We want to sell a small bathroom vanity to people doing up older houses: a floor-standing cupboard with a basin, a faucet and closed storage, traditional in looks. About 10,000 a year. It stands in a left-hand corner, with walls behind and on the left, and our furniture runs on a 600 mm grid, so that's its width. Nothing may stick out more than 660 mm from the back wall. The deck should be 800 to 1,000 mm above the floor, with at least 40 mm of toe room in height and depth, and the basin at least 330 by 260 mm inside. Two people carry it upstairs, so 40 kg at most. A 300 mm wide bucket must go into the cupboard.

People will lean on the front edge, say 900 N, perhaps before it's fixed to the wall, and somebody will grab the spout: 130 N sideways at the top. Buyers want separate hot and cold controls but one mixed stream, 160 mm clear between outlet and deck level for filling a jug, 15 N or less at the fingers, and no more than half a turn from shut to full. Supply pressure goes up to 7.5 bar, and flow should stay under 7 L/min. Splashes mustn't run down the walls or into the cupboard. The house gives us two 1/2 inch copper stubs (15.9 mm outside), 100 mm apart and 565 mm up, and a 1 1/4 inch waste pipe centred between them at 595 mm. Code wants a water seal 50 to 100 mm deep in the drain.

Works cost has to stay under 200 euros complete. We're a bathroom furniture maker with a small fittings shop. Tooling must pay for itself within two years, and there's nobody on the line for hand fitting.

## Design

**What the corner, the bucket and the leaning adult ask for**

Three loads matter: 900 N on the front edge, 130 N sideways on the spout, and 7.5 bar in everything ahead of the outlet. I design for 1,000 N, 150 N and 8.6 bar. The worst moment for leaning is before the wall screws are in, when the cabinet can tip over its toe line. With a toe space 50 deep, the tipping moment is 900 N x 0.05 m = 45 N·m. The weight, about 343 N acting 240 mm behind that line, holds back 82 N·m. A toe space 100 deep would give 90 against 65, and it would go over. So the toe space is 50 x 50.

The cabinet is 600 wide, 580 deep and 865 high. A top 34 mm thick at its edge brings the deck to 899.

**Basin and top in one piece**

A basin dropped into a worktop leaves a seam round the bowl, just where the water is, and needs a second part and a sealing job. One piece with the bowl in it removes both. Fired ceramic would suit the look, but its shrinkage in the kiln varies by more than a 600 grid forgives. At 2.3 kg/L it would also add about 4 kg. I choose melamine compound, hot-pressed in a two-part mould and polished. The mould is the dearest tool here, but 20,000 tops share it in two years.

The press wants draft and even walls: 1 degree on the upright outside faces, a 10 mm deck, a 9 mm bowl and a 13 mm skirt round a hollow underside. Filling that hollow would add 5.3 L, about 8 kg, and take the vanity from 35 to 43 kg. The bowl is 370 x 300 and 150 deep. Upstands 32 high along the back and left keep water on the deck away from the walls.

The top drops over four beech corner blocks that rise 20 into its skirt, with 1.3 mm of play at the tightest place, so nobody has to align it. It stands on pads over the blocks and on an 8 mm land on the painted rim. Clear silicone fills the groove under its rounded edge.

**The carcass**

Sides, front, back, floor, toe board and door panel are 15 mm plywood, sawn or routed, and painted. MDF would be cheaper, but its edges swell when wet, and the hinge screws go into edges. The sheet weighs about 21 kg. At 18 mm it would be 4 kg more, which leaves nearly nothing under 40.

Each carcass panel's grooves and rebates lie on one face, so it needn't be turned over, and the floor grooves have 0.3 mm of play so that boards go in without fitting. The front laps the sides with a 5 mm lip. A mitre would hide that seam but needs careful clamping, so cost decides for the lip. The toe board only butts against the sides, so it gets two dowels at each end.

**A door beside a wall**

One door of 411 x 630 closes an opening of 420 x 635. Two narrow doors would need two hinges and two catches. I hang it on the left, so that it opens along the wall and leaves the room side free. Concealed cup hinges need a pocket about 12 deep, which leaves 3 mm of a 15 mm door. A continuous hinge needs no pocket and spreads the load over 12 screws in each leaf. Its leaves are 1.21 mm stainless strip from a progressive die, on a 3 mm pin peened at both ends.

The pin stands 10 mm in front of the cabinet's face. With no wall beside it the door folds right back: its panel then lies 20 mm from that face, and the 18 mm mouldings fit between. In the corner it stops at about 102 degrees.

The traditional look comes from a raised field and a mitred maple frame. The long mouldings are undercut 8 deep and 14 high, which makes a finger pull, so there is no knob to buy and fit. Both sides use the same piece. A 20 N magnetic catch holds the door against a beech block.

**Two valves and one stream**

The stems stand 100 apart, in line with the house's stubs. A rubber-washer valve takes several turns, so I buy ceramic-disc cartridges that open in a quarter turn, in opposite hands. Their friction is about 400 N·mm. A plain round knob of 28 mm, held between thumb and finger, needs 400 / 28 = 14 N along the rim from each, and at a friction of 0.3 that takes a squeeze of 48 N. A lever pushed 48 mm out needs 8 N. The handles are die-cast zinc, plated, each with a pressed-in cap over its screw.

The stems are turned brass. Each is valve body, water inlet and mounting bolt in one. They are brazed into a gravity-cast brass base with a cored waterway 16 x 5. The thinnest wall there is 2.3 mm: as a clamped strip, 0.75 x 16² / (2 x 2.3²) = 18 MPa, which is low for cast brass.

Leaded brass is cheaper and easier to turn, but it holds up to about 3.5% lead, and markets that require lead-free taps refuse it. So the cast and turned pieces are silicon brass with 0.1% at most, which can still be brazed, soldered and plated. The bought cartridges, stops, hoses and aerator are ordered lead-free too.

A low spout would not clear a jug, so the tube rises and turns over at a 90 mm radius. At 130 N the moment at the collar's mouth is 130 x 247 = 32 N·m. A tube of 15.9 x 1.6 has a section modulus of 233 mm³, which gives 138 MPa, or about 145 with the twist from pulling 90 mm in front of the foot. Annealed brass would bend, so the spout is soft-soldered after the stems and collar have been brazed, and keeps its drawn temper. The reach of 180 puts the stream 40 mm behind the drain's centre.

**Below the deck**

Hoses, angle stops, waste and trap are bought to standard threads, with their nuts and seals. A 300 mm hose spans 254 mm, so it bows and leaves slack for starting the nut. The trap's inlet slides 30 up or 25 down on the tailpiece. The stubs come through three holes in the back, and every joint with them is made inside the cupboard.

**Order of assembly**

The carcass is glued between the sides, then the front, the corner blocks and the door stop with its catch go on. The door gets its frame and strike. The hinge's leaves are screwed on separately, one to the door and one to the front. The faucet is brazed, soldered, buffed and plated, fitted with cartridges and handles, and leak-tested. It then goes through the top on a rubber gasket squeezed from 2 to 1.6 mm, and the waste and hoses follow. On site the cabinet goes over the stubs and is screwed to the wall. The stops, adapter and wall arm go on, the top is bedded, the hoses are connected, and the trap is the last of the plumbing. Then the door is hung, and the hinge pin is dropped in from above and peened.

**Check against the brief**

- Width 600: met. Reach from the wall: met, 598 over the mouldings with the door shut.
- Deck height: met, 899. Toe room: met, 50 x 50. Basin: met, 370 x 300.
- Mass: met at about 35 kg by calculation.
- Bucket: met. About 365 mm stays clear between the open door and the catch, and a bucket up to about 320 mm high passes over the sill and under the trap.
- Leaning, 900 N: it doesn't tip. A 100 mm strip of deck between skirt and bowl sees about 16 MPa, against roughly 60 for the material, if the bowl's wall counts as a support. To be tested.
- Spout, 130 N: about 145 MPa in the tube, the most stressed piece, which drawn brass carries: it yields at about 275 MPa even when only quarter-hard. The soldered joint and the deck round the shanks are to be tested.
- Jug: met, 189 mm under the aerator.
- Finger force: met, about 8 N. Turn: met, 90 degrees.
- Pressure: the brass is lightly stressed, and hoses and stops are rated at 10 bar. The joints are to be tested on every faucet.
- Flow: met by the aerator's rating, 5.7 L/min. A plain aerator with that rating at the usual 3 bar would pass 5.7 x √(7.5 / 3) = 9 L/min at full pressure, which is a miss. So I buy a pressure-compensating one, which narrows its own passage as the pressure rises. The limit lets it stray to 7 / 5.7 = 1.23 times its rating. Before the vanity goes on sale, it must have kept the flow under 7 at the full 7.5 bar in a test.
- Water seal: met, 89 mm, from the arm's lowest inside point at 581 to the bend's inner top at 492.
- Splashes: upstands, gasket and silicone deal with those on the deck. Water that hits a wall higher up can still run down behind the upstands, so they need a silicone bead against both walls, which isn't in the model yet. To be tested.
- House pipes: met, by the hole positions and the bought fittings.
- Cost: not costed. The single top, the lapped front, the shared moulding, the missing knob and the bought plumbing serve it. Before release, materials, bought parts and labour must be added up against the 200 euros. Nor is it shown that the tooling pays for itself in two years: that takes toolmakers' prices, set against the earnings on 20,000 pieces.

The bowl has no overflow, so a tap left running over a shut plug floods the room. That stays open: the top needs an overflow, and the waste slots to take it. I accept two lesser weak spots. A seam shows on each side of the cabinet. The upstands suit only a left-hand corner.

design.py (build123d, millimetres) builds the pieces and their assembly, and ends with product, the parts list, where each made piece names the folder of its shop programs. Part 1 of 2:

FILE: design.py
"""Bathroom vanity: plywood cabinet, panelled door, one-piece basin top and a two-handle gooseneck faucet."""

from functools import cache
from math import cos, radians, sin, tan

from build123d import *


# Cabinet
WIDTH, DEPTH, HEIGHT, TOE = 600, 580, 865, 50
BOARD, REBATE, GROOVE, PLAY, END_PLAY = 15, 10, 7, 0.3, 0.5  # plywood and its glued joints
INSIDE_W, INSIDE_D = WIDTH - 2 * BOARD, DEPTH - 2 * BOARD
LIP = BOARD - REBATE  # the front's lip leaves a seam on each side, which a mitre would hide
BACK_W = INSIDE_W + 2 * REBATE - PLAY
FLOOR_W, FLOOR_D = INSIDE_W + 2 * (GROOVE - END_PLAY), INSIDE_D + REBATE + GROOVE - END_PLAY
OPENING_W, OPENING_H, SILL = 420, 635, 140
ROUTED_R = 3.5  # inside corners of door opening and toe notch
WASTE_HOLE, WASTE_Z, SUPPLY_HOLE, SUPPLY_Z = 55, 595, 20, 565  # the house's waste and supply stubs come in through the back
WALL_HOLE, WALL_PITCH, WALL_Z = 5, 400, 800  # for the installer's wall screws
DOWEL_D, DOWEL_L, DOWEL_IN_SIDE, DOWEL_IN_BOARD, DOWEL_ZS = 6, 30, 12, 20, (13, 37)
DOWEL_Y = -DEPTH / 2 + TOE + BOARD / 2
BLOCK, BLOCK_L, BLOCK_RELIEF = 40, 90, 6  # glue blocks in the top corners, which rise into the top's skirt and locate it
BLOCK_SHAPE = [(BLOCK_RELIEF, 0), (BLOCK, 0), (0, BLOCK), (0, BLOCK_RELIEF)]

# Door
DOOR_W, DOOR_H, DOOR_Z = 411, 630, SILL + OPENING_H / 2
DOOR_T, DOOR_SWING = BOARD, 181.2
RECESS_W, RECESS_H, FIELD_W, FIELD_H, RECESS_DEPTH, BEVEL = 300, 515, 160, 375, 7, 30
BEVEL_W = RECESS_DEPTH * tan(radians(BEVEL))
MOULDING_W, MOULDING_T, MOULDING_EDGE = 36, 18, 2
CROWN_W, COVE_END, BEAD_AT, BEAD_T = 14, 25, 30, 6
SET_BACK = 1  # of the mouldings from the door's edge, so that they clear the fixed leaf
FRAME_W, FRAME_H = DOOR_W - 2 * SET_BACK, DOOR_H - 2 * SET_BACK
PULL_DEPTH, PULL_H, PULL_R = 8, 14, 3  # undercut of the long mouldings: the finger pull, and room for the hinge's knuckles

# Continuous hinge
LEAF_T, LEAF_W, NOTCH, CURL = 1.21, 24.5, 3.5, 295
KNUCKLES, KNUCKLE_PITCH, KNUCKLE_L, KNUCKLE_PLAY = 13, 50, 25, 0.8
PIN_D, PIN_HEAD_D, PIN_HEAD_H, KNUCKLE_BORE = 3, 4.5, 1, 3.3
HINGE_L = (KNUCKLES - 1) * KNUCKLE_PITCH + KNUCKLE_L
DOOR_KNUCKLE_L = KNUCKLE_PITCH - KNUCKLE_L - KNUCKLE_PLAY
HINGE_PROUD, HINGE_SCREWS = 10, 12  # the pin stands out far enough for the door to fold right back
KNUCKLE_R = KNUCKLE_BORE / 2 + LEAF_T
HINGE_X, HINGE_Y = KNUCKLE_R - OPENING_W / 2, -DEPTH / 2 - HINGE_PROUD
HINGE_Z = DOOR_Z + KNUCKLE_PLAY / 2  # the door leaf's knuckles rest on the fixed leaf's
DOOR_X = HINGE_X + KNUCKLE_R + DOOR_W / 2
SCREW_LINE = HINGE_PROUD + BOARD / 2
SCREW_STEPS = [(k - (HINGE_SCREWS - 1) / 2) * KNUCKLE_PITCH for k in range(HINGE_SCREWS)]
SCREW_D, SCREW_HEAD, SCREW_L, STRIKE_SCREW_L = 2.5, 5, 16, 12
LEAF_HOLE, PILOT, PILOT_DEPTH, STRIKE_PILOT_DEPTH = 3.2, 1.8, 16, 11.5

# Door stop behind the right stile, and the magnetic catch on its side
STOP_W, STOP_T, STOP_L, STOP_LAP = 40, 25, 100, 12
CATCH_L, CATCH_W, CATCH_H, CATCH_FLANGE, CATCH_PITCH, CATCH_SETTING = 46, 16, 14, 3, 34, 3
STRIKE_W, STRIKE_T = 12, 1.5
STOP_X = OPENING_W / 2 - STOP_LAP
CATCH_LINE, STRIKE_X = STRIKE_T + CATCH_W / 2, STOP_X - CATCH_W / 2

# Countertop
SLAB, UPSTAND_H, UPSTAND_T = 34, 32, 14
DRAFT = 1  # on all upright faces
NOSE_R, COVING_R, EDGE_R = 12, 10, 5
DECK_T, BOWL_T, SKIRT_T, SKIRT_R, UNDER_R = 10, 9, 13, 8, 3  # hollow underside
PAD_D, PAD_H, PAD_IN = 18, 4, 13  # pads that bear on the corner blocks
SEALANT_W, SEALANT_H = 6, 4  # clear silicone fills the groove under the top's round edge
CORNER_CORE_D, CORNER_CORE_AT, CORNER_CORE_H = 8, 10.5, 54  # cores out the corner of the upstands
BOWL_A, BOWL_B, RIM_R = 185, 150, 12
BOWL_DEPTH, STUB_D, STUB_L = 150, 76, 15
DRAIN_SEAT_D, DRAIN_SEAT, DRAIN_HOLE, DECK_HOLE = 65, 4, 45, 28  # for a 32 mm waste and G1/2 shanks
DECK_Z = HEIGHT + SLAB

# Threads as (major diameter, pitch)
G3_8, G1_2, G1_1_4, M22X1 = (16.66, 1.337), (20.96, 1.814), (41.91, 2.309), (22, 1)
START_FINE, START_G1_2 = 0.6, 1.2  # chamfers at which the threads start
SEAL_T, SEAL_SET = 2, 1.6  # flat rubber, free and squeezed; the deck gasket is of 40 Shore A

# Faucet; its heights count from the underside of the base
FAUCET_Y, FAUCET_Z, SPREAD = 220, DECK_Z + SEAL_SET, 100
BASE_L, BASE_W, BASE_T, BASE_R, BASE_DRAFT = 145, 45, 10, 4, 2
GASKET_INSET, GASKET_RAIL, WINDOW_L, WINDOW_R = 1, 5, 62, 4  # narrow enough for two nuts to squeeze
BOSS_D, BOSS_TOP, BOSS_COVE = 28, 18, 3
WATERWAY_W, WATERWAY_H, WATERWAY_Z, RISER_D = 16, 5, 4.8, 14  # cored
STEM_SEAT, COLLAR_SEAT, COLLAR_SEAT_L, BRAZE_PLAY = 22, 19, 7, 0.1
COLLAR_D, COLLAR_TOP, COLLAR_R = 22, 48, 2
SPIGOT_D, SPIGOT_L = COLLAR_SEAT - BRAZE_PLAY, COLLAR_SEAT_L - 0.5
SPOUT_D, SPOUT_R, SPOUT_RISE, SPOUT_DROP = 15.875, 90, 205, 9  # 5/8 inch tube
SPOUT_WALL, SPOUT_SEAT, SPOUT_FOOT, SPOUT_BORE = 1.6, 16, 28, 12.5
RING_D, RING_BEAD, RING_R = 25, 4.5, 3
RING_L, RING_SEAT_L, RING_NECK, RING_RELIEF = 11, 8, 20.4, 2  # M22x1 for the aerator
RING_Z = SPOUT_RISE - SPOUT_DROP + RING_SEAT_L - RING_L
AERATOR_D, AERATOR_L = 23.5, 11
AERATOR_GRIP = 5.5

# Stem: valve body for a G3/8 cartridge above, G1/2 shank below
STEM_TOP, STEM_HEAD_D, SHANK_END, SHANK_THREAD = 16, 23.5, -50, -9
STEM_SHAPE = [(G1_2[0] - 2 * START_G1_2, SHANK_END), (G1_2[0], SHANK_END + START_G1_2), (G1_2[0], -1.5), (STEM_SEAT - BRAZE_PLAY, -0.5),
              (STEM_SEAT - BRAZE_PLAY, BASE_T), (STEM_HEAD_D, BASE_T), (STEM_HEAD_D, STEM_TOP)]
ORING_BORE, ORING_CORD, GLAND_D, GLAND_DEPTH = 17, 1.5, 20.4, 1.2
GALLERY_D, GALLERY_TOP, GALLERY_FOOT, PORT_D = 17.4, 8.5, 1, 5
VALVE_BORE, NOSE_END, INLET_D = 15, -6, 11
VALVE_SEAT = NOSE_END - SEAL_SET
SPLINE_TEETH, SPLINE_D, SPLINE_ROOT, SPLINE_L, SPLINE_PLAY = 20, 7.6, 6.8, 9, 0.15  # 8 x 20 tap spline
HANDLE_TURN = 90

# Handle; its heights count from its foot, and its outlines are (distance from the hub's axis, height or radius)
HANDLE_Z, HANDLE_H, FOOT_D, FOOT_H, NECK_D, NECK_Z = BASE_T + 1, 41, 28, 7, 14, 23
BELL = [(13.4, 7.6), (12.4, 12), (10, 15.6)]
HOLLOW = [(12.5, 0), (12.2, 6.5), (11.3, 8.5), (8.8, 12.5), (4.8, 17)]
LEVER_Z, LEVER_L, LEVER_TIP_D = 33, 56, 5
LEVER_BEAD = [(10, 4.1), (11, 4.7), (12, 4.1)]
LEVER_SWELL = [(22, 3.5), (40, 4.2), (52, 2)]
SPINDLE_TOP, SCREW_SEAT, SCREW_WELL, SCREW_HOLE, LOCK_WASHER_T = 26.5, 29.5, 7.3, 4.5, 1.2  # M4 cap screw on a spring washer
CAP_Z, CAP_D, CAP_RIM = 39, 10.4, 0.6  # the dome's top is a cap over the screw; its rim stands out for a fingernail
CAP_SEAT, CAP_SEAT_L, CAP_SPIGOT, CAP_BORE = 7.6, 4, 7, 4.2
CAP_RIBS, CAP_RIB_R, CAP_TIGHT, CAP_LEAD = 4, 0.5, 0.3, 0.7  # V-shaped crush ribs, which take up the scatter of cap and well

# Supply: braided hoses from the shanks to angle stops, which sit on the house's stubs inside the cabinet
WASHER_T, BACKNUT_H, NUT_LIP = 3, 8, 2.5
STUB_SOCKET, STUB_SOCKET_L = 16, 20  # compression end for 1/2 inch copper tube, 15.875 outside
ANGLE_IN, ANGLE_OUT, ANGLE_THREAD_L = 34, 28, 10  # inlet and G3/8 outlet, from the angle stop's middle
HOSE_D, HOSE_BORE, HOSE_END, HOSE_BOW = 12, 8, 30, 62  # 300 long, so that it hangs in a bow of so many degrees
SHANK_NUT_H, ANGLE_NUT_H = 16, 12
HOSE_Z = FAUCET_Z + SHANK_END - SEAL_SET
HOSE_SPAN = HOSE_Z - SEAL_SET - SUPPLY_Z - ANGLE_OUT

# Push-button waste, unslotted as the bowl has no overflow, and adjustable P-trap of 1 1/4 inch tube
GASKET_D, GASKET_BORE, DRAIN_THREAD_L, DRAIN_NUT_H, TAILPIECE_END = 62, 42, 40, 10, 625
PLUG_SEAT, PLUG_LIFT, PLUG_BOSS = -2, 10, 24
WASTE_D, WASTE_WALL, TRAP_R = 31.75, 1.5, 40
WASTE_BORE = WASTE_D - 2 * WASTE_WALL
SLEEVE_D, SLEEVE_BORE, SLEEVE_L, TAILPIECE_IN = 37, 32.2, 75, 45  # the trap slides 30 up or 25 down on the tailpiece
SLIP_THREAD_L, SLIP_NUT_H, MOUTH_D, MOUTH_L, CONE_H = 12, 14, 36, 5, 7
ARM_DROP, ARM_FLANGE_D, ARM_FLANGE = 24, 38, 3  # a nut draws the arm's flange onto the trap's outlet
ADAPTER_L, ADAPTER_D, ADAPTER_SOCKET, ADAPTER_SOCKET_L = 40, 50, 42.2, 19  # socket for the house's 1 1/4 inch DWV pipe
DRAIN_Z, STUB_Z = DECK_Z - BOWL_DEPTH - DRAIN_SEAT, DECK_Z - BOWL_DEPTH - STUB_L
ARM_Z, ARM_END = WASTE_Z - TRAP_R - ARM_DROP, INSIDE_D / 2 - 5
TRAP_Z = ARM_Z - SEAL_SET - SLIP_THREAD_L
TRAP_MOUTH = TAILPIECE_END + TAILPIECE_IN - TRAP_Z

UP = (Align.CENTER, Align.CENTER, Align.MIN)
DOWN = (Align.CENTER, Align.CENTER, Align.MAX)


def lathed(*corners):
    """A solid of revolution about Z from the (diameter, z) corners of its section."""
    with BuildPart(mode=Mode.PRIVATE) as solid:
        with BuildSketch(Plane.XZ):
            Polygon(*[(d / 2, z) for d, z in corners], align=None)
        revolve(axis=Axis.Z)
    return solid.part


def bent_tube(d, wall, first, radius, angle, last):
    """A tube that runs up Z for first, bends toward +X and runs on for last."""
    with BuildPart() as tube:
        with BuildLine(Plane.XZ):
            Line((0, 0), (0, first))
            JernArc((0, first), (0, 1), radius, -angle)
            PolarLine((radius - radius * cos(radians(angle)), first + radius * sin(radians(angle))), last, 90 - angle)
        with BuildSketch():
            Circle(d / 2)
            Circle(d / 2 - wall, mode=Mode.SUBTRACT)
        sweep()
    return tube.part


def spline_corners(play=0):
    """The outline of the spindle's teeth."""
    return [Vector(((SPLINE_ROOT if k % 2 else SPLINE_D) + play) / 2, 0).rotate(Axis.Z, k * 180 / SPLINE_TEETH) for k in range(2 * SPLINE_TEETH)]


def sector(radius, angle):
    """A slice of a circle about +X."""
    with BuildSketch(mode=Mode.PRIVATE) as slice_:
        with BuildLine():
            arc = CenterArc((0, 0), radius, -angle / 2, angle)
            Polyline(arc @ 0, (0, 0), arc @ 1)
        make_face()
    return slice_.sketch


def sharp_edges(part):
    """The edges at which two faces meet at an angle."""
    def turn(edge):
        a, b = (face.normal_at(edge @ 0.5) for face in part.faces() if edge in face.edges())
        return a.get_angle(b)
    return ShapeList(edge for edge in part.edges() if turn(edge) > 20)


# ---- Cabinet: sides, front and back lie flat with their inner face up, and their Y is the height above the ground

def make_side(hand):
    """hand is 1 for the left side, -1 for the right; the back edge lies at that end of X."""
    front, toe, back = hand * (LIP - DEPTH / 2), hand * (TOE - DEPTH / 2), hand * DEPTH / 2
    with BuildPart() as side:
        with BuildSketch() as outline:
            Polygon(*[(toe, 0), (back, 0), (back, HEIGHT), (front, HEIGHT), (front, TOE), (toe, TOE)][::hand], align=None)
            fillet(outline.vertices().sort_by_distance((toe, TOE))[0], ROUTED_R)
        extrude(amount=BOARD)
        with Locations((0, TOE + (BOARD + PLAY) / 2, BOARD)):  # groove for the floor
            Box(DEPTH, BOARD + PLAY, GROOVE, align=DOWN, mode=Mode.SUBTRACT)
        with Locations((back, HEIGHT / 2, BOARD)):  # rebate for the back
            Box(2 * BOARD, HEIGHT, REBATE, align=DOWN, mode=Mode.SUBTRACT)
        with Locations(*[(hand * DOWEL_Y, z, BOARD) for z in DOWEL_ZS]):
            Hole(DOWEL_D / 2, DOWEL_IN_SIDE)
    return side.part


def make_front():
    with BuildPart() as front:
        with BuildSketch():
            with Locations((0, (TOE + HEIGHT) / 2)):
                Rectangle(WIDTH, HEIGHT - TOE)
        extrude(amount=LIP)
        with BuildSketch(Plane.XY.offset(LIP)):  # stands between the rebates for sides and floor
            with Locations((0, HEIGHT)):
                Rectangle(INSIDE_W, HEIGHT - TOE - BOARD - PLAY, align=(Align.CENTER, Align.MAX))
        extrude(amount=REBATE)
        with BuildSketch():
            with Locations((0, DOOR_Z)):
                RectangleRounded(OPENING_W, OPENING_H, ROUTED_R)
        extrude(amount=BOARD, mode=Mode.SUBTRACT)
        with Locations(*[Location((OPENING_W / 2, HINGE_Z + step, BOARD / 2), (0, -90, 0)) for step in SCREW_STEPS]):
            Hole(PILOT / 2, PILOT_DEPTH)
    return front.part


def make_back():
    with BuildPart() as back:
        with BuildSketch():
            Rectangle(BACK_W, HEIGHT, align=(Align.CENTER, Align.MIN))
        extrude(amount=BOARD)
        with Locations((0, TOE + (BOARD + PLAY) / 2, BOARD)):  # groove for the floor
            Box(WIDTH, BOARD + PLAY, GROOVE, align=DOWN, mode=Mode.SUBTRACT)
        with Locations((0, WASTE_Z)):
            Hole(WASTE_HOLE / 2)
        with Locations((0, SUPPLY_Z)), GridLocations(SPREAD, 0, 2, 1):
            Hole(SUPPLY_HOLE / 2)
        with Locations((0, WALL_Z)), GridLocations(WALL_PITCH, 0, 2, 1):
            Hole(WALL_HOLE / 2)
    return back.part


def make_floor():
    with BuildPart() as floor:
        with BuildSketch():
            Rectangle(FLOOR_W, FLOOR_D, align=(Align.CENTER, Align.MIN))
        extrude(amount=BOARD)
    return floor.part


def make_toe_board():
    with BuildPart() as board:
        Box(INSIDE_W, BOARD, TOE, align=UP)
        with Locations(*[Location((end * INSIDE_W / 2, 0, z), (0, end * 90, 0)) for end in (-1, 1) for z in DOWEL_ZS]):
            Hole(DOWEL_D / 2, DOWEL_IN_BOARD)
    return board.part


def make_corner_block():
    with BuildPart() as block:
        with BuildSketch():
            Polygon(*BLOCK_SHAPE, align=None)
        extrude(amount=-BLOCK_L)
    return block.part


def make_door_stop():
    with BuildPart() as stop:
        Box(STOP_W, STOP_T, STOP_L, align=(Align.MIN, Align.MIN, Align.CENTER))
        with Locations(*[Location((0, CATCH_LINE, end * CATCH_PITCH / 2), (0, -90, 0)) for end in (-1, 1)]):
            Hole(PILOT / 2, PILOT_DEPTH)
    return stop.part


# ---- Door and hinge

def make_door_panel():
    with BuildPart() as panel:
        Box(DOOR_W, DOOR_H, DOOR_T, align=UP)
        with BuildSketch(Plane.XY.offset(DOOR_T)):
            Rectangle(RECESS_W, RECESS_H)
        extrude(amount=-RECESS_DEPTH, taper=BEVEL, mode=Mode.SUBTRACT)
        with BuildSketch(Plane.XY.offset(DOOR_T - RECESS_DEPTH)):  # raised field
            Rectangle(FIELD_W + 2 * BEVEL_W, FIELD_H + 2 * BEVEL_W)
        extrude(amount=RECESS_DEPTH, taper=BEVEL)
        with Locations(*[Location((-DOOR_W / 2, step, DOOR_T - BOARD / 2), (0, -90, 0)) for step in SCREW_STEPS]):
            Hole(PILOT / 2, PILOT_DEPTH)
        with Locations((STRIKE_X - DOOR_X, 0)), GridLocations(0, CATCH_PITCH, 1, 2):
            Hole(PILOT / 2, STRIKE_PILOT_DEPTH)
    return panel.part


def moulding_section(undercut):
    """From the door's edge inward: crown, cove, flat and bead."""
    with BuildSketch(mode=Mode.PRIVATE) as section:
        with BuildLine():
            crown = Polyline((MOULDING_W, MOULDING_EDGE), (MOULDING_W, 0), (0, 0), (0, MOULDING_T), (CROWN_W, MOULDING_T), (CROWN_W, MOULDING_T - MOULDING_EDGE))
            flat = Line((COVE_END, BEAD_T), (BEAD_AT, BEAD_T))
            TangentArc(flat @ 0, crown @ 1, tangent=(-1, 0))
            TangentArc(flat @ 1, crown @ 0, tangent=(1, 0))
        make_face()
        fillet(section.vertices().sort_by_distance((0, MOULDING_T))[0], MOULDING_EDGE)
        if undercut:
            RectangleRounded(2 * PULL_DEPTH, 2 * PULL_H, PULL_R, mode=Mode.SUBTRACT)
            fillet(section.vertices().sort_by_distance((0, PULL_H))[0], MOULDING_EDGE / 2)
    return section.sketch


def make_moulding(length, undercut):
    with BuildPart() as moulding:
        with BuildSketch(Plane.YZ):
            add(moulding_section(undercut))
        extrude(amount=length / 2, both=True)
        for end in (-1, 1):  # mitres
            split(bisect_by=Plane((end * length / 2, 0, 0), z_dir=(end, 1, 0)), keep=Keep.BOTTOM)
    return moulding.part


def make_long_moulding():
    return make_moulding(FRAME_H, undercut=True)


def make_short_moulding():
    return make_moulding(FRAME_W, undercut=False)


def make_leaf(knuckles, length):
    """A hinge leaf about the pin's axis, Z; its strip runs toward +Y."""
    inner, outer = KNUCKLE_BORE / 2, KNUCKLE_R
    with BuildPart() as leaf:
        with Locations((-outer, NOTCH)):
            Box(LEAF_T, LEAF_W - NOTCH, HINGE_L, align=(Align.MIN, Align.MIN, Align.CENTER))
        with BuildSketch(*[Plane.XY.offset((k - (knuckles - 1) / 2) * KNUCKLE_PITCH) for k in range(knuckles)]):
            add(sector(outer, CURL), rotation=180 + CURL / 2)
            Circle(inner, mode=Mode.SUBTRACT)
            with Locations((-outer, 0)):
                Rectangle(LEAF_T, NOTCH, align=Align.MIN)
        extrude(amount=length / 2, both=True)
        with Locations(*[Location((-inner, SCREW_LINE, step), (0, 90, 0)) for step in SCREW_STEPS]):
            CounterSinkHole(LEAF_HOLE / 2, SCREW_HEAD / 2, LEAF_T, 90)
    return leaf.part


def make_fixed_leaf():
    return make_leaf(KNUCKLES, KNUCKLE_L)


def make_door_leaf():
    return make_leaf(KNUCKLES - 1, DOOR_KNUCKLE_L)


def make_hinge_pin():
    """Its ends are peened over the fixed leaf's end knuckles once it is in."""
    with BuildPart() as pin:
        Cylinder(PIN_D / 2, HINGE_L)
        with Locations(*[(0, 0, end * (HINGE_L + PIN_HEAD_H) / 2) for end in (-1, 1)]):
            Cylinder(PIN_HEAD_D / 2, PIN_HEAD_H)
    return pin.part


# ---- Countertop: its origin lies on the cabinet's rim

def bowl(wall):
    """The bowl under its upright band, from an ellipse to the round drain seat; with a wall, its outside."""
    first, last, foot = radians(4), radians(80), DRAIN_SEAT_D / 2 + 1
    with BuildPart(mode=Mode.PRIVATE) as solid:
        for k in range(7):
            turn = first + (last - first) * k / 6
            wide = (cos(turn) - cos(last)) / (cos(first) - cos(last))
            deep = (sin(turn) - sin(first)) / (sin(last) - sin(first))
            with BuildSketch(Plane.XY.offset(-deep * (BOWL_DEPTH - SLAB + wall))):
                Ellipse(foot + wide * (BOWL_A + wall - foot), foot + wide * (BOWL_B + wall - foot))
        loft()
    return solid.part


def bowl_band(wall, height):
    """The bowl's upright band, with twice the usual draft."""
    with BuildPart(mode=Mode.PRIVATE) as solid:
        for z in (0, height):
            with BuildSketch(Plane.XY.offset(z)):
                Ellipse(*(half + wall + z * tan(radians(2 * DRAFT)) for half in (BOWL_A, BOWL_B)))
        loft()
    return solid.part

@cache
def make_countertop_casting():
    with BuildPart() as top:
        with BuildSketch():
            Rectangle(WIDTH, DEPTH)
        extrude(amount=SLAB + UPSTAND_H, taper=DRAFT)
        with BuildSketch(Plane.XY.offset(SLAB)):  # deck, between the upstands at the back and the left
            with Locations((UPSTAND_T + 1, -UPSTAND_T - 1)):
                Rectangle(WIDTH, DEPTH)
        extrude(amount=SLAB + UPSTAND_H, taper=-DRAFT, mode=Mode.SUBTRACT)
        fillet(top.edges().sort_by_distance((WIDTH / 2, -DEPTH / 2, SLAB))[:3], NOSE_R)  # front and right edge
        fillet(top.edges().sort_by_distance((UPSTAND_T - WIDTH / 2, DEPTH / 2 - UPSTAND_T, SLAB + UPSTAND_H / 2))[0], COVING_R)
        fillet([edge for edge in sharp_edges(top.part) if any(not 1 < end.Z < SLAB + 1 for end in edge.vertices())], EDGE_R)
        fillet(sharp_edges(top.part), COVING_R)  # along the foot of the upstands
        with BuildSketch():  # hollow underside
            RectangleRounded(WIDTH - 2 * SKIRT_T, DEPTH - 2 * SKIRT_T, SKIRT_R)
        extrude(amount=SLAB - DECK_T, taper=2 * DRAFT, mode=Mode.SUBTRACT)
        add([bowl_band(BOWL_T, SLAB - DECK_T / 2), bowl(BOWL_T)])
        fillet(top.faces().filter_by(Plane.XY).filter_by_position(Axis.Z, SLAB - DECK_T - 1, SLAB - DECK_T + 1).edges(), UNDER_R)
        with Locations((0, 0, SLAB - DECK_T)), GridLocations(INSIDE_W - 2 * PAD_IN, INSIDE_D - 2 * PAD_IN, 2, 2):
            Cone(PAD_D / 2 - 1, PAD_D / 2, PAD_H, align=DOWN)
        with Locations((CORNER_CORE_AT - WIDTH / 2, DEPTH / 2 - CORNER_CORE_AT)):
            Cone(CORNER_CORE_D / 2, CORNER_CORE_D / 2 - 1, CORNER_CORE_H, align=UP, mode=Mode.SUBTRACT)
        with BuildSketch(Plane.XY.offset(STUB_Z - HEIGHT)):  # outlet stub
            Circle(STUB_D / 2)
        extrude(amount=STUB_L, taper=-5 * DRAFT)
        add([bowl_band(0, SLAB + 1), bowl(0)], mode=Mode.SUBTRACT)
        fillet(top.faces().filter_by(Plane.XY).sort_by_distance((0, 0, 2 * SLAB))[0].inner_wires()[0].edges(), RIM_R)
        with BuildSketch(Plane.XY.offset(DRAIN_Z - HEIGHT)):
            Circle(DRAIN_SEAT_D / 2)
        extrude(amount=DRAIN_SEAT, taper=-5 * DRAFT, mode=Mode.SUBTRACT)
    return top.part


def make_countertop():
    with BuildPart() as top:
        add(make_countertop_casting())
        with Locations((0, 0, DRAIN_Z - HEIGHT)):
            Hole(DRAIN_HOLE / 2, STUB_L)
        with Locations((0, FAUCET_Y, SLAB)), GridLocations(SPREAD, 0, 2, 1):
            Hole(DECK_HOLE / 2, DECK_T)
    return top.part


def make_sealant():
    """The bead that beds the top, tooled flush with the cabinet's faces so that no water stands on the rim."""
    with BuildPart() as bead:
        with BuildSketch():
            Rectangle(WIDTH, DEPTH)
            Rectangle(WIDTH - 2 * SEALANT_W, DEPTH - 2 * SEALANT_W, mode=Mode.SUBTRACT)
        extrude(amount=SEALANT_H)
        add(make_countertop_casting(), mode=Mode.SUBTRACT)
    return bead.part


# ---- Faucet

def base_outside():
    """The round-ended plate with its boss for the collar."""
    with BuildPart(mode=Mode.PRIVATE) as base:
        with BuildSketch():
            SlotOverall(BASE_L, BASE_W)
        extrude(amount=BASE_T, taper=BASE_DRAFT)
        fillet(base.edges().group_by(Axis.Z)[-1], BASE_R)
        with BuildSketch(Plane.XY.offset(BASE_T)):
            Circle(BOSS_D / 2)
        extrude(amount=BOSS_TOP - BASE_T, taper=BASE_DRAFT)
        fillet(base.edges().sort_by_distance((0, 0, BASE_T)).filter_by_position(Axis.Z, BASE_T - 1, BASE_T + 1)[0], BOSS_COVE)
        fillet(base.edges().group_by(Axis.Z)[-1], BASE_R / 4)
    return base.part


def waterway():
    """The cored passage between the stems, with its riser to the spout."""
    with BuildPart(mode=Mode.PRIVATE) as passage:
        with BuildSketch(Plane.YZ):
            with Locations((0, WATERWAY_Z)):
                SlotOverall(WATERWAY_W, WATERWAY_H)
        extrude(amount=SPREAD / 2, both=True)
        with Locations((0, 0, WATERWAY_Z)):
            Cylinder(RISER_D / 2, BOSS_TOP, align=UP)
    return passage.part


def make_faucet_base():
    with BuildPart() as base:
        add(base_outside())
        add(waterway(), mode=Mode.SUBTRACT)
        with GridLocations(SPREAD, 0, 2, 1):
            Hole(STEM_SEAT / 2)
        with Locations((0, 0, BOSS_TOP)):
            Hole(COLLAR_SEAT / 2, COLLAR_SEAT_L)
    return base.part


def make_stem():
    with BuildPart() as stem:
        add(lathed((0, SHANK_END), *STEM_SHAPE, (0, STEM_TOP)))
        with Locations((0, 0, STEM_TOP)):
            CounterBoreHole(INLET_D / 2, GLAND_D / 2, GLAND_DEPTH)
            Hole(VALVE_BORE / 2, STEM_TOP - VALVE_SEAT)
            Hole(G3_8[0] / 2, STEM_TOP - GALLERY_TOP)
        with Locations((0, 0, GALLERY_FOOT)):
            Cylinder(GALLERY_D / 2, GALLERY_TOP - GALLERY_FOOT, align=UP, mode=Mode.SUBTRACT)
        with BuildSketch(Plane.YZ):  # port to the waterway
            with Locations((0, WATERWAY_Z)):
                Circle(PORT_D / 2)
        extrude(amount=-STEM_SEAT, mode=Mode.SUBTRACT)
    return stem.part


def make_collar():
    with BuildPart() as collar:
        with Locations((0, 0, BOSS_TOP)):
            Cylinder(COLLAR_D / 2, COLLAR_TOP - BOSS_TOP, align=UP)
            Cylinder(SPIGOT_D / 2, SPIGOT_L, align=DOWN)
        fillet(collar.edges().group_by(Axis.Z)[-1], COLLAR_R)
        with Locations((0, 0, COLLAR_TOP)):
            CounterBoreHole(SPOUT_BORE / 2, SPOUT_SEAT / 2, COLLAR_TOP - SPOUT_FOOT)
    return collar.part


def make_spout():
    return bent_tube(SPOUT_D, SPOUT_WALL, SPOUT_RISE - SPOUT_FOOT, SPOUT_R, 180, SPOUT_DROP)


def make_outlet_ring():
    bead = RING_L - RING_BEAD
    with BuildPart() as ring:
        add(lathed((0, 0), (M22X1[0], 0), (M22X1[0], bead - RING_RELIEF), (RING_NECK, bead - RING_RELIEF), (RING_NECK, bead), (RING_D, bead), (RING_D, RING_L), (0, RING_L)))
        fillet(ring.edges().group_by(Axis.Z)[-1], RING_R)
        chamfer(ring.edges().group_by(Axis.Z)[0], START_FINE)
        with Locations((0, 0, RING_L)):
            CounterBoreHole(SPOUT_BORE / 2, SPOUT_SEAT / 2, RING_SEAT_L)
    return ring.part


def handle_outside():
    """The bell-shaped hub with its side lever."""
    neck, tip = NECK_D / 2, LEVER_TIP_D / 2
    with BuildPart(mode=Mode.PRIVATE) as handle:
        with BuildSketch(Plane.XZ):  # bell, neck and dome
            with BuildLine():
                Polyline((0, HANDLE_H), (0, 0), (FOOT_D / 2, 0), (FOOT_D / 2, FOOT_H), BELL[0])
                ThreePointArc(*BELL)
                TangentArc((neck, NECK_Z), BELL[-1], tangent=(0, -1))
                side = Line((neck, NECK_Z), (neck, HANDLE_H - neck))
                TangentArc(side @ 1, (0, HANDLE_H), tangent=(0, 1))
            make_face()
        revolve(axis=Axis.Z)
        with BuildSketch(Plane.XY.offset(LEVER_Z)):  # lever
            with BuildLine():
                Polyline((LEVER_L, 0), (0, 0), (0, LEVER_BEAD[0][1]), LEVER_BEAD[0])
                ThreePointArc(*LEVER_BEAD)
                Spline(LEVER_BEAD[-1], *LEVER_SWELL)
                ThreePointArc(LEVER_SWELL[-1], (LEVER_L - tip, tip), (LEVER_L, 0))
            make_face()
        revolve(axis=Axis((0, 0, LEVER_Z), (1, 0, 0)))
        split(bisect_by=Plane.XY.offset(CAP_Z), keep=Keep.BOTTOM)
    return handle.part


def handle_hollow():
    """The room for cartridge and spindle, with the spline and the screw's hole."""
    with BuildPart(mode=Mode.PRIVATE) as hollow:
        add(lathed((0, 0), *[(2 * r, z) for r, z in HOLLOW], (SPLINE_D + 1, SPINDLE_TOP - SPLINE_L), (0, SPINDLE_TOP - SPLINE_L)))
        with BuildSketch(Plane.XY.offset(SPINDLE_TOP)):
            Polygon(*spline_corners(SPLINE_PLAY), align=None)
        extrude(amount=-SPLINE_L)
        with Locations((0, 0, SPINDLE_TOP)):
            Cone(SCREW_HOLE / 2 + 0.15, SCREW_HOLE / 2, SCREW_SEAT - SPINDLE_TOP, align=UP)
    return hollow.part


def screw_well():
    """The recess in the dome for the screw's head and the cap."""
    return lathed((0, SCREW_SEAT), (SCREW_WELL, SCREW_SEAT), (CAP_SEAT, CAP_Z - CAP_SEAT_L), (CAP_SEAT, CAP_Z), (0, CAP_Z))


def make_handle():
    with BuildPart() as handle:
        add(handle_outside())
        add([handle_hollow(), screw_well()], mode=Mode.SUBTRACT)
    return handle.part


def make_handle_cap():
    """It completes the dome, and its ribbed spigot is pressed into the screw's well."""
    crest = CAP_SEAT + CAP_TIGHT
    with BuildPart() as cap:
        with BuildSketch():
            Circle(CAP_SPIGOT / 2)
            with PolarLocations(crest / 2 - CAP_RIB_R, CAP_RIBS):
                RegularPolygon(CAP_RIB_R, 3)
        extrude(amount=-CAP_SEAT_L)
        with Locations((0, 0, -CAP_SEAT_L)):  # lead-in
            Cone(crest / 2 - CAP_LEAD, crest / 2 - CAP_LEAD + CAP_SEAT_L, CAP_SEAT_L, align=UP, mode=Mode.INTERSECT)
        with BuildSketch(Plane.XZ):
            with BuildLine():
                head = Polyline((0, HANDLE_H - CAP_Z), (0, 0), (CAP_D / 2, 0), (CAP_D / 2, CAP_RIM))
                TangentArc(head @ 0, head @ 1, tangent=(1, 0))
            make_face()
        revolve(axis=Axis.Z)
        with Locations((0, 0, -CAP_SEAT_L)):
            Cone(CAP_BORE / 2, CAP_BORE / 2 - 0.1, CAP_SEAT_L - 0.3, align=UP, mode=Mode.SUBTRACT)
    return cap.part


def make_deck_gasket():
    with BuildPart() as gasket:
        with BuildSketch():
            SlotOverall(BASE_L - 2 * GASKET_INSET, BASE_W - 2 * GASKET_INSET)
            with GridLocations(SPREAD, 0, 2, 1):
                Circle(STEM_SEAT / 2, mode=Mode.SUBTRACT)
            RectangleRounded(WINDOW_L, BASE_W - 2 * (GASKET_INSET + GASKET_RAIL), WINDOW_R, mode=Mode.SUBTRACT)
        extrude(amount=SEAL_T)
    return gasket.part


# ---- Bought parts

def make_washer(outside, bore, thickness=SEAL_T):
    with BuildPart() as washer:
        Cylinder(outside / 2, thickness, align=UP)
        Hole(bore / 2)
    return washer.part


def make_cartridge(hand):
    """The shell with its fixed disc; hand is the sense in which it opens."""
    with BuildPart() as shell:
        add(lathed((0, NOSE_END), (14.5, NOSE_END), (14.5, GALLERY_TOP + 0.5), (G3_8[0], GALLERY_TOP + 0.5), (G3_8[0], STEM_TOP), (22, STEM_TOP), (22, STEM_TOP + 1.5), (0, STEM_TOP + 1.5)))
        with BuildSketch(Plane.XY.offset(STEM_TOP)):
            RegularPolygon(7, 6, major_radius=False)
        extrude(amount=6)
        add(lathed((0, -3), (12, -3), (12, 8), (8.05, 8), (8.05, STEM_TOP + 6), (0, STEM_TOP + 6)), mode=Mode.SUBTRACT)
        with Locations((0, 0, WATERWAY_Z)):  # windows
            Box(16, 7, 6, mode=Mode.SUBTRACT)
        with BuildSketch(Plane.XY.offset(NOSE_END)):  # ports of the fixed disc
            with PolarLocations(0, 2):
                add(sector(INLET_D / 2, 76))
            Circle(1, mode=Mode.SUBTRACT)
        extrude(amount=3, mode=Mode.SUBTRACT)
        with BuildSketch(Plane.XY.offset(11.95)):  # track of the stop lug
            add(sector(6.1, HANDLE_TURN + 30), rotation=hand * HANDLE_TURN / 2)
        extrude(amount=3.1, mode=Mode.SUBTRACT)
    return shell.part


def make_spindle():
    top = HANDLE_Z + SPINDLE_TOP
    with BuildPart() as spindle:
        add(lathed((0, -3), (3, -3), (3, 8), (8, 8), (8, top - SPLINE_L - 1), (SPLINE_ROOT, top - SPLINE_L), (0, top - SPLINE_L)))
        with BuildSketch(Plane.XY.offset(-3)):  # turning disc
            with PolarLocations(0, 2):
                add(sector(5.95, 104))
        extrude(amount=3)
        with BuildSketch(Plane.XY.offset(12)):  # stop lug
            add(sector(6, 30))
        extrude(amount=3)
        with BuildSketch(Plane.XY.offset(top)):
            Polygon(*spline_corners(), align=None)
        extrude(amount=-SPLINE_L)
        with Locations((0, 0, top)):
            Hole(2, 9)
    return spindle.part


def make_aerator():
    """Its flow regulator is not drawn"""
    with BuildPart() as aerator:
        Cylinder(AERATOR_D / 2, AERATOR_L, align=UP)
        fillet(aerator.edges().group_by(Axis.Z)[0], 1.5)
        with Locations((0, 0, AERATOR_L)):
            Hole(M22X1[0] / 2, AERATOR_GRIP + SEAL_SET)
        Hole(2.25)
        with PolarLocations(5.2, 6):
            Hole(2.25)
    return aerator.part


def make_nut(flats, height, thread, lip_bore=None, flange=None):
    """A hexagon nut under z = 0; with lip_bore, a cap nut whose lip lies under z = 0 and whose thread rises above it."""
    with BuildPart() as nut:
        with BuildSketch(Plane.XY.offset(-NUT_LIP if lip_bore else -height)):
            RegularPolygon(flats / 2, 6, major_radius=False)
        extrude(amount=height)
        if flange:
            Cylinder(flange / 2, NUT_LIP, align=DOWN)
        Hole((lip_bore or thread[0]) / 2)
        Cylinder(thread[0] / 2, height, align=UP, mode=Mode.SUBTRACT)
    return nut.part


def make_supply_hose():
    """It hangs from z = 0 and bows toward +X. Its two swivel nuts are drawn as one with it"""
    radius = (HOSE_SPAN - 2 * HOSE_END) / (4 * sin(radians(HOSE_BOW)))
    with BuildPart() as hose:
        with BuildLine(Plane.XZ):
            arc = JernArc((0, -HOSE_END), (0, -1), radius, HOSE_BOW)
            arc = JernArc(arc @ 1, arc % 1, radius, -2 * HOSE_BOW)
            JernArc(arc @ 1, arc % 1, radius, HOSE_BOW)
        with BuildSketch(Plane.XY.offset(-HOSE_END)):
            Circle(HOSE_D / 2)
            Circle(HOSE_BORE / 2, mode=Mode.SUBTRACT)
        sweep()
        ferrule = Pos(Z=-HOSE_END) * make_washer(HOSE_D + 2, HOSE_BORE, HOSE_END - NUT_LIP)
        add([ferrule, make_nut(24, SHANK_NUT_H, G1_2, lip_bore=HOSE_BORE)])
        with Locations(Location((0, 0, -HOSE_SPAN), (180, 0, 0))):
            add([ferrule, make_nut(19, ANGLE_NUT_H, G3_8, lip_bore=HOSE_BORE)])
    return hose.part


def make_angle_stop():
    """Its inlet points to +Y, its outlet up. The compression nut and olive are drawn as one with it"""
    neck, socket = ANGLE_OUT - ANGLE_THREAD_L, STUB_SOCKET_L - ANGLE_IN
    with BuildPart() as body:
        add(lathed((0, 0), (14, 0), (14, neck), (G3_8[0], neck), (G3_8[0], ANGLE_OUT), (0, ANGLE_OUT)))
        with BuildSketch(Plane.XZ.offset(-ANGLE_IN)):
            RegularPolygon(12, 6, major_radius=False)
        extrude(amount=16)
        Cylinder(11, 36, rotation=(90, 0, 0))
        with Locations(Plane.XZ):
            add(lathed((0, -ANGLE_IN), (STUB_SOCKET, -ANGLE_IN), (STUB_SOCKET, socket), (HOSE_BORE, socket), (HOSE_BORE, -8), (14, -8), (14, 8), (8, 8), (8, 18), (0, 18)), mode=Mode.SUBTRACT)
        Cylinder(HOSE_BORE / 2, ANGLE_OUT, align=UP, mode=Mode.SUBTRACT)
    return body.part


def make_stop_valve():
    """The angle stop's ported plug with its oval knob, drawn open."""
    with BuildPart() as valve:
        with Locations(Plane.XZ):
            add(lathed((HOSE_BORE, -7.98), (13.95, -7.98), (13.95, 7.98), (7.95, 7.98), (7.95, 20), (0, 20), (0, 5), (HOSE_BORE, 5)))
        with BuildSketch(Plane.XZ.offset(20)):
            Ellipse(10, 18)
        extrude(amount=10)
        Cylinder(HOSE_BORE / 2 - 0.5, 7, align=UP, mode=Mode.SUBTRACT)
    return valve.part


def make_drain():
    """The waste's body with its tailpiece; a bridge in the throat carries the plug's click mechanism."""
    end, throat = TAILPIECE_END - DRAIN_Z - SEAL_SET, 33
    with BuildPart() as drain:
        add(lathed((WASTE_BORE, end), (WASTE_D, end), (WASTE_D, -DRAIN_THREAD_L), (G1_1_4[0], -DRAIN_THREAD_L), (G1_1_4[0], 0), (63, 0), (63, 1), (56, 2), (44, 2),
                   (38.5, PLUG_SEAT + 1), (38.5, PLUG_SEAT), (throat, PLUG_SEAT), (throat, -33), (WASTE_BORE, -38)))
        with Locations((0, 0, -28)):
            Box(throat + 2, 3, 4, align=UP)
            Cylinder(6, 21, align=UP)
        with Locations((0, 0, -7)):
            Hole(3.03, 19)
    return drain.part


def make_drain_plug():
    """Drawn open, with z = 0 on its seal. One push shuts it and the next lets it rise; its spring and latch are not drawn"""
    with BuildPart() as plug:
        add(lathed((0, -23), (6, -23), (6, -SEAL_T - 1.5), (PLUG_BOSS + 4, -SEAL_T - 1.5), (PLUG_BOSS + 4, -SEAL_T), (PLUG_BOSS, -SEAL_T), (PLUG_BOSS, 0), (38, 0), (38, 3), (0, 3)))
        fillet(plug.edges().group_by(Axis.Z)[-1], 2)
    return plug.part


def slip_sleeve(length):
    """The female end of a slip joint, under z = 0: G1 1/4 thread, seat for the cone washer, and the bore in which the tube slides."""
    return lathed((SLEEVE_BORE, -length), (SLEEVE_D, -length), (SLEEVE_D, -SLIP_THREAD_L), (G1_1_4[0], -SLIP_THREAD_L), (G1_1_4[0], 0), (MOUTH_D, 0), (SLEEVE_BORE, -MOUTH_L))


def make_trap_bend():
    """The U hangs under z = 0, between the long inlet sleeve on the Z axis and the flat-faced outlet toward +X."""
    foot, taper = TRAP_MOUTH - SLEEVE_L, 6
    with BuildPart() as bend:
        with Locations(Location((0, 0, foot - taper), (180, 0, 0))):
            add(bent_tube(WASTE_D, WASTE_WALL, foot - taper, TRAP_R, 180, SLIP_THREAD_L))
        add(lathed((WASTE_BORE, foot - taper), (WASTE_D, foot - taper), (SLEEVE_D, foot), (SLEEVE_BORE, foot)))
        with Locations((0, 0, TRAP_MOUTH)):
            add(slip_sleeve(SLEEVE_L))
        with Locations((2 * TRAP_R, 0)):
            add(make_washer(G1_1_4[0], WASTE_D - WASTE_WALL, SLIP_THREAD_L))
    return bend.part


def make_wall_arm():
    with BuildPart() as arm:
        add(bent_tube(WASTE_D, WASTE_WALL, ARM_DROP, TRAP_R, 90, ARM_END - 3 * TRAP_R))
        add(make_washer(ARM_FLANGE_D, WASTE_D - WASTE_WALL, ARM_FLANGE))
    return arm.part


def make_trap_adapter():
    """Cemented on the house's waste stub, inside the cabinet; the wall arm slides in it."""
    hub = ADAPTER_L - ADAPTER_SOCKET_L - 3
    with BuildPart() as adapter:
        add(slip_sleeve(hub))
        add(lathed((SLEEVE_BORE, -hub), (ADAPTER_D, -hub), (ADAPTER_D, -ADAPTER_L), (ADAPTER_SOCKET, -ADAPTER_L), (ADAPTER_SOCKET, -hub - 3), (SLEEVE_BORE, -hub - 3)))
    return adapter.part


def make_cone_washer():
    """Drawn a little into the sleeve's mouth and onto the tube, which it presses."""
    bore = WASTE_D - 0.4
    return lathed((bore, 1 - MOUTH_L), (SLEEVE_BORE + 0.7, 1 - MOUTH_L), (MOUTH_D + 0.5, 0), (MOUTH_D + 1.5, CONE_H - MOUTH_L), (bore, CONE_H - MOUTH_L))

def make_catch():
    with BuildPart() as catch:
        Box(CATCH_W, CATCH_L, CATCH_FLANGE, align=UP)
        Box(CATCH_W, CATCH_PITCH - 2 * SCREW_HEAD, CATCH_H, align=UP)  # magnet housing
        with BuildSketch():  # slots, by which the magnet is set against the strike
            with GridLocations(0, CATCH_PITCH, 1, 2):
                SlotCenterToCenter(CATCH_SETTING, SCREW_D + 0.3)
        extrude(amount=CATCH_FLANGE, mode=Mode.SUBTRACT)
        chamfer([edge for ear in catch.faces().filter_by(Plane.XY).group_by(Axis.Z)[1] for edge in ear.inner_wires()[0].edges()], 1.1)
    return catch.part


def make_strike():
    with BuildPart() as strike:
        with BuildSketch():
            RectangleRounded(STRIKE_W, CATCH_L, 3)
        extrude(amount=STRIKE_T)
        with Locations((0, 0, STRIKE_T)), GridLocations(0, CATCH_PITCH, 1, 2):
            CounterSinkHole(1.4, SCREW_HEAD / 2, STRIKE_T, 90)
    return strike.part


def make_wood_screw(length):
    return lathed((0, -length), (SCREW_D, 3 - length), (SCREW_D, (SCREW_D - SCREW_HEAD) / 2), (SCREW_HEAD, 0), (0, 0))


def make_handle_screw():
    with BuildPart() as screw:
        add(lathed((0, -10), (4, -10), (4, 0), (7, 0), (7, 4), (0, 4)))
        with BuildSketch(Plane.XY.offset(4)):
            RegularPolygon(1.5, 6, major_radius=False)
        extrude(amount=-2, mode=Mode.SUBTRACT)
    return screw.part


def make_dowel():
    """Drawn plain and a little under size, for the glue in its flutes"""
    with BuildPart() as dowel:
        Cylinder(DOWEL_D / 2 - 0.03, DOWEL_L, align=UP)
        chamfer(dowel.edges().filter_by(GeomType.CIRCLE), 0.8)
    return dowel.part


def make_o_ring():
    with BuildPart() as ring:
        Torus((ORING_BORE + ORING_CORD) / 2, ORING_CORD / 2)
    return ring.part


def facing(origin, z_dir):
    """A place whose Z points along z_dir and whose Y points up."""
    return Plane(origin, Vector(0, 0, 1).cross(Vector(z_dir)), z_dir).location


def thread(size, male, start, end, x=0):
    return {"male": male, "d": size[0], "pitch": size[1], "from": [x, 0, start], "to": [x, 0, end]}


def copies(name, *numbers):
    """The names of the first n copies, or of those from one number to another."""
    return [f"{name}-{k}" for k in range(numbers[0] if numbers[1:] else 1, numbers[-1] + 1)]


def put(way, travel, *names):
    return {"put": list(names), "from": way, "travel": travel}


if __name__ == "__main__":
    LEFT, RIGHT, FRONT, BACK, BELOW, ABOVE = (-1, 0, 0), (1, 0, 0), (0, -1, 0), (0, 1, 0), (0, 0, -1), (0, 0, 1)
    door = facing((DOOR_X, DOOR_T - DEPTH / 2, DOOR_Z), FRONT)
    hinge, door_leaf = (Location((HINGE_X, HINGE_Y, z)) for z in (HINGE_Z, DOOR_Z))
    stop = Location((STOP_X, -INSIDE_D / 2, DOOR_Z))
    catch = stop * facing((0, CATCH_LINE, 0), LEFT)
    strike = facing((STRIKE_X, DOOR_T - DEPTH / 2, DOOR_Z), BACK)
    faucet = Location((0, FAUCET_Y, FAUCET_Z))
    hot, cold = valves = [faucet * Rot(Z=turn) * Pos(X=SPREAD / 2) for turn in (180, 0)]
    outlet = faucet * Pos(0, -2 * SPOUT_R, RING_Z)
    angle_stops = [Location((side * SPREAD / 2, FAUCET_Y, SUPPLY_Z)) for side in (-1, 1)]
    drain = Location((0, 0, DRAIN_Z + SEAL_SET))
    plug = drain * Pos(Z=PLUG_SEAT + SEAL_SET + PLUG_LIFT)
    trap, arm = Location((0, 0, TRAP_Z), 90), Location((0, 2 * TRAP_R, ARM_Z), 90)
    inlet, adapter = slip_joints = [trap * Pos(Z=TRAP_MOUTH), facing((0, ARM_END - ADAPTER_L, WASTE_Z), FRONT)]
    squeezed = Pos(Z=-(SEAL_T + SEAL_SET) / 2)  # a flat seal under the face that presses it
    under_deck = -SEAL_SET - DECK_T
    corners = [Location((x * INSIDE_W / 2, y * INSIDE_D / 2, DECK_Z - DECK_T - PAD_H), 90 * k) for k, (x, y) in enumerate([(-1, -1), (1, -1), (1, 1), (-1, 1)])]
    dowel_x = INSIDE_W / 2 + DOWEL_IN_SIDE - 1

    block, dowel, long_moulding, short_moulding = make_corner_block(), make_dowel(), make_long_moulding(), make_short_moulding()
    screw, strike_screw, handle_screw, lock_washer = make_wood_screw(SCREW_L), make_wood_screw(STRIKE_SCREW_L), make_handle_screw(), make_washer(7, 4.1, LOCK_WASHER_T)
    stem, spindle, handle, cap, o_ring = make_stem(), make_spindle(), make_handle(), make_handle_cap(), make_o_ring()
    seat_seal, supply_seal, hose_seal = make_washer(14.5, INLET_D), make_washer(18.4, INLET_D), make_washer(14.5, HOSE_BORE)
    washer, backnut = make_washer(39, 23, WASHER_T), make_nut(32, BACKNUT_H, G1_2)
    hose, angle_stop, stop_valve = make_supply_hose(), make_angle_stop(), make_stop_valve()
    drain_gasket, cone, slip_nut = make_washer(GASKET_D, GASKET_BORE), make_cone_washer(), make_nut(47, SLIP_NUT_H, G1_1_4, lip_bore=WASTE_D + 0.6)

    assembly = Compound(children=[
        facing((-WIDTH / 2, 0, 0), RIGHT) * make_side(1),  # Left side-1
        facing((WIDTH / 2, 0, 0), LEFT) * make_side(-1),  # Right side-1
        facing((0, -DEPTH / 2, 0), BACK) * make_front(),  # Front-1
        facing((0, DEPTH / 2, 0), FRONT) * make_back(),  # Back-1
        Location((0, LIP - DEPTH / 2, TOE)) * make_floor(),  # Floor-1
        Location((0, DOWEL_Y, 0)) * make_toe_board(),  # Toe board-1
        *[facing((side * dowel_x, DOWEL_Y, z), (-side, 0, 0)) * dowel for side in (-1, 1) for z in DOWEL_ZS],  # Dowel
        *[place * block for place in corners],  # Corner block
        door * make_door_panel(),  # Door panel-1
        *[door * Rot(Z=turn) * Pos(0, -FRAME_W / 2, DOOR_T) * long_moulding for turn in (-90, 90)],  # Long moulding
        *[door * Rot(Z=turn) * Pos(0, -FRAME_H / 2, DOOR_T) * short_moulding for turn in (0, 180)],  # Short moulding
        hinge * make_fixed_leaf(),  # Fixed leaf-1
        door_leaf * Rot(Y=180) * make_door_leaf(),  # Door leaf-1
        hinge * make_hinge_pin(),  # Hinge pin-1
        *[hinge * facing((-KNUCKLE_BORE / 2, SCREW_LINE, step), RIGHT) * screw for step in SCREW_STEPS],  # Hinge screw
        *[door_leaf * facing((KNUCKLE_BORE / 2, SCREW_LINE, step), LEFT) * screw for step in SCREW_STEPS],  # Hinge screw
        stop * make_door_stop(),  # Door stop-1
        catch * make_catch(),  # Catch-1
        strike * make_strike(),  # Strike-1
        *[catch * Pos(0, end * CATCH_PITCH / 2, CATCH_FLANGE) * screw for end in (-1, 1)],  # Catch screw
        *[strike * Pos(0, end * CATCH_PITCH / 2, STRIKE_T) * strike_screw for end in (-1, 1)],  # Strike screw
        Location((0, 0, HEIGHT)) * make_countertop(),  # Countertop-1
        Location((0, 0, HEIGHT)) * make_sealant(),  # Sealant-1
        faucet * squeezed * make_deck_gasket(),  # Deck gasket-1
        faucet * make_faucet_base(),  # Faucet base-1
        *[valve * stem for valve in valves],  # Stem
        faucet * make_collar(),  # Collar-1
        faucet * Location((0, 0, SPOUT_FOOT), -90) * make_spout(),  # Spout-1
        outlet * make_outlet_ring(),  # Outlet ring-1
        outlet * squeezed * make_washer(20.5, 15),  # Aerator washer-1
        outlet * Pos(Z=AERATOR_GRIP - AERATOR_L) * make_aerator(),  # Aerator-1
        *[valve * Pos(Z=NOSE_END) * squeezed * seat_seal for valve in valves],  # Seat seal
        *[valve * Pos(Z=STEM_TOP - GLAND_DEPTH / 2) * o_ring for valve in valves],  # O-ring
        hot * make_cartridge(1),  # Hot cartridge-1
        hot * spindle,  # Hot spindle-1
        cold * make_cartridge(-1),  # Cold cartridge-1
        cold * spindle,  # Cold spindle-1
        *[valve * Pos(Z=HANDLE_Z) * handle for valve in valves],  # Handle
        *[valve * Pos(Z=HANDLE_Z + SCREW_SEAT) * lock_washer for valve in valves],  # Lock washer
        *[valve * Pos(Z=HANDLE_Z + SCREW_SEAT + LOCK_WASHER_T) * handle_screw for valve in valves],  # Handle screw
        *[valve * Pos(Z=HANDLE_Z + CAP_Z) * cap for valve in valves],  # Handle cap
        *[valve * Pos(Z=under_deck - WASHER_T) * washer for valve in valves],  # Mounting washer
        *[valve * Pos(Z=under_deck - WASHER_T) * backnut for valve in valves],  # Mounting nut
        *[valve * Pos(Z=SHANK_END) * squeezed * supply_seal for valve in valves],  # Supply seal
        *[valve * Pos(Z=HOSE_Z - FAUCET_Z) * hose for valve in valves],  # Supply hose
        *[place * Pos(Z=ANGLE_OUT + SEAL_SET) * squeezed * hose_seal for place in angle_stops],  # Hose seal
        *[place * angle_stop for place in angle_stops],  # Angle stop
        *[place * stop_valve for place in angle_stops],  # Stop valve
        drain * make_drain(),  # Drain-1
        plug * make_drain_plug(),  # Drain plug-1
        plug * Pos(Z=-SEAL_T) * make_washer(37.5, PLUG_BOSS),  # Plug seal-1
        *[Location((0, 0, z)) * squeezed * drain_gasket for z in (DRAIN_Z + SEAL_SET, STUB_Z)],  # Drain gasket
        Location((0, 0, STUB_Z - SEAL_SET)) * make_nut(50, DRAIN_NUT_H, G1_1_4, flange=GASKET_D),  # Drain nut-1
        trap * make_trap_bend(),  # Trap bend-1
        arm * squeezed * make_washer(ARM_FLANGE_D, WASTE_BORE),  # Trap seal-1
        arm * make_wall_arm(),  # Wall arm-1
        adapter * make_trap_adapter(),  # Trap adapter-1
        *[place * cone for place in slip_joints],  # Cone washer
        *[place * Pos(Z=CONE_H - MOUTH_L - 0.3) * Rot(X=180) * slip_nut for place in slip_joints],  # Slip nut
        arm * Pos(Z=ARM_FLANGE) * Rot(X=180) * slip_nut,  # Slip nut-3
    ])

    BROWN, LILAC, RUBBER = "#864a16 paint", "#9c8bc4 plastic", "black rubber"
    WHITE, WASTE = "white plastic", "push-button basin waste G1 1/4, unslotted, with 1 1/4 inch tailpiece"
    ANGLE_STOP = "quarter-turn angle stop, 1/2 inch compression x G3/8, 10 bar"

    def made(folder, material, finish, **more):
        return {"folder": folder, "material": material, "finish": finish, **more}

    def bought(name, material, finish, *threads):
        return {"bought": name, "material": material, "finish": finish, "threads": list(threads)}

    def valve_parts(name, sense):
        unit = f"G3/8 quarter-turn ceramic disc valve cartridge, opens {sense}"
        top = HANDLE_Z + SPINDLE_TOP
        return {f"{name} cartridge": bought(unit, "brass CW724R", "brass", thread(G3_8, True, STEM_TOP, GALLERY_TOP + 0.5)),
                f"{name} spindle": bought(unit, "brass CW724R", "brass", thread((4, 0.7), False, top, top - 9))}

    product = {
        "name": "Bathroom vanity with basin top and two-handle faucet",
        "yearly": 10000,
        "pieces": {
            "Left side": made("left_side", "plywood", BROWN),
            "Right side": made("right_side", "plywood", BROWN),
            "Front": made("front", "plywood", BROWN),
            "Back": made("back", "plywood", BROWN),
            "Floor": made("floor", "plywood", BROWN),
            "Toe board": made("toe_board", "plywood", BROWN),
            "Corner block": made("corner_block", "beech", "beech"),
            "Door stop": made("door_stop", "beech", "beech"),
            "Door panel": made("door_panel", "plywood", BROWN),
            "Long moulding": made("long_moulding", "maple", BROWN),
            "Short moulding": made("short_moulding", "maple", BROWN),
            "Fixed leaf": made("fixed_leaf", "stainless steel 304", "stainless steel"),
            "Door leaf": made("door_leaf", "stainless steel 304", "stainless steel"),
            "Hinge pin": made("hinge_pin", "stainless steel 304", "stainless steel", set=True),
            "Countertop": made("countertop", "melamine", LILAC),
            "Deck gasket": made("deck_gasket", "rubber EPDM", RUBBER),
            "Faucet base": made("faucet_base", "brass CC768S", "chrome"),
            "Stem": made("stem", "brass CW724R", "chrome", threads=[thread(G1_2, True, SHANK_END, SHANK_THREAD), thread(G3_8, False, STEM_TOP - GLAND_DEPTH, GALLERY_TOP)]),
            "Collar": made("collar", "brass CW724R", "chrome"),

            "Spout": made("spout", "brass C260", "chrome"),
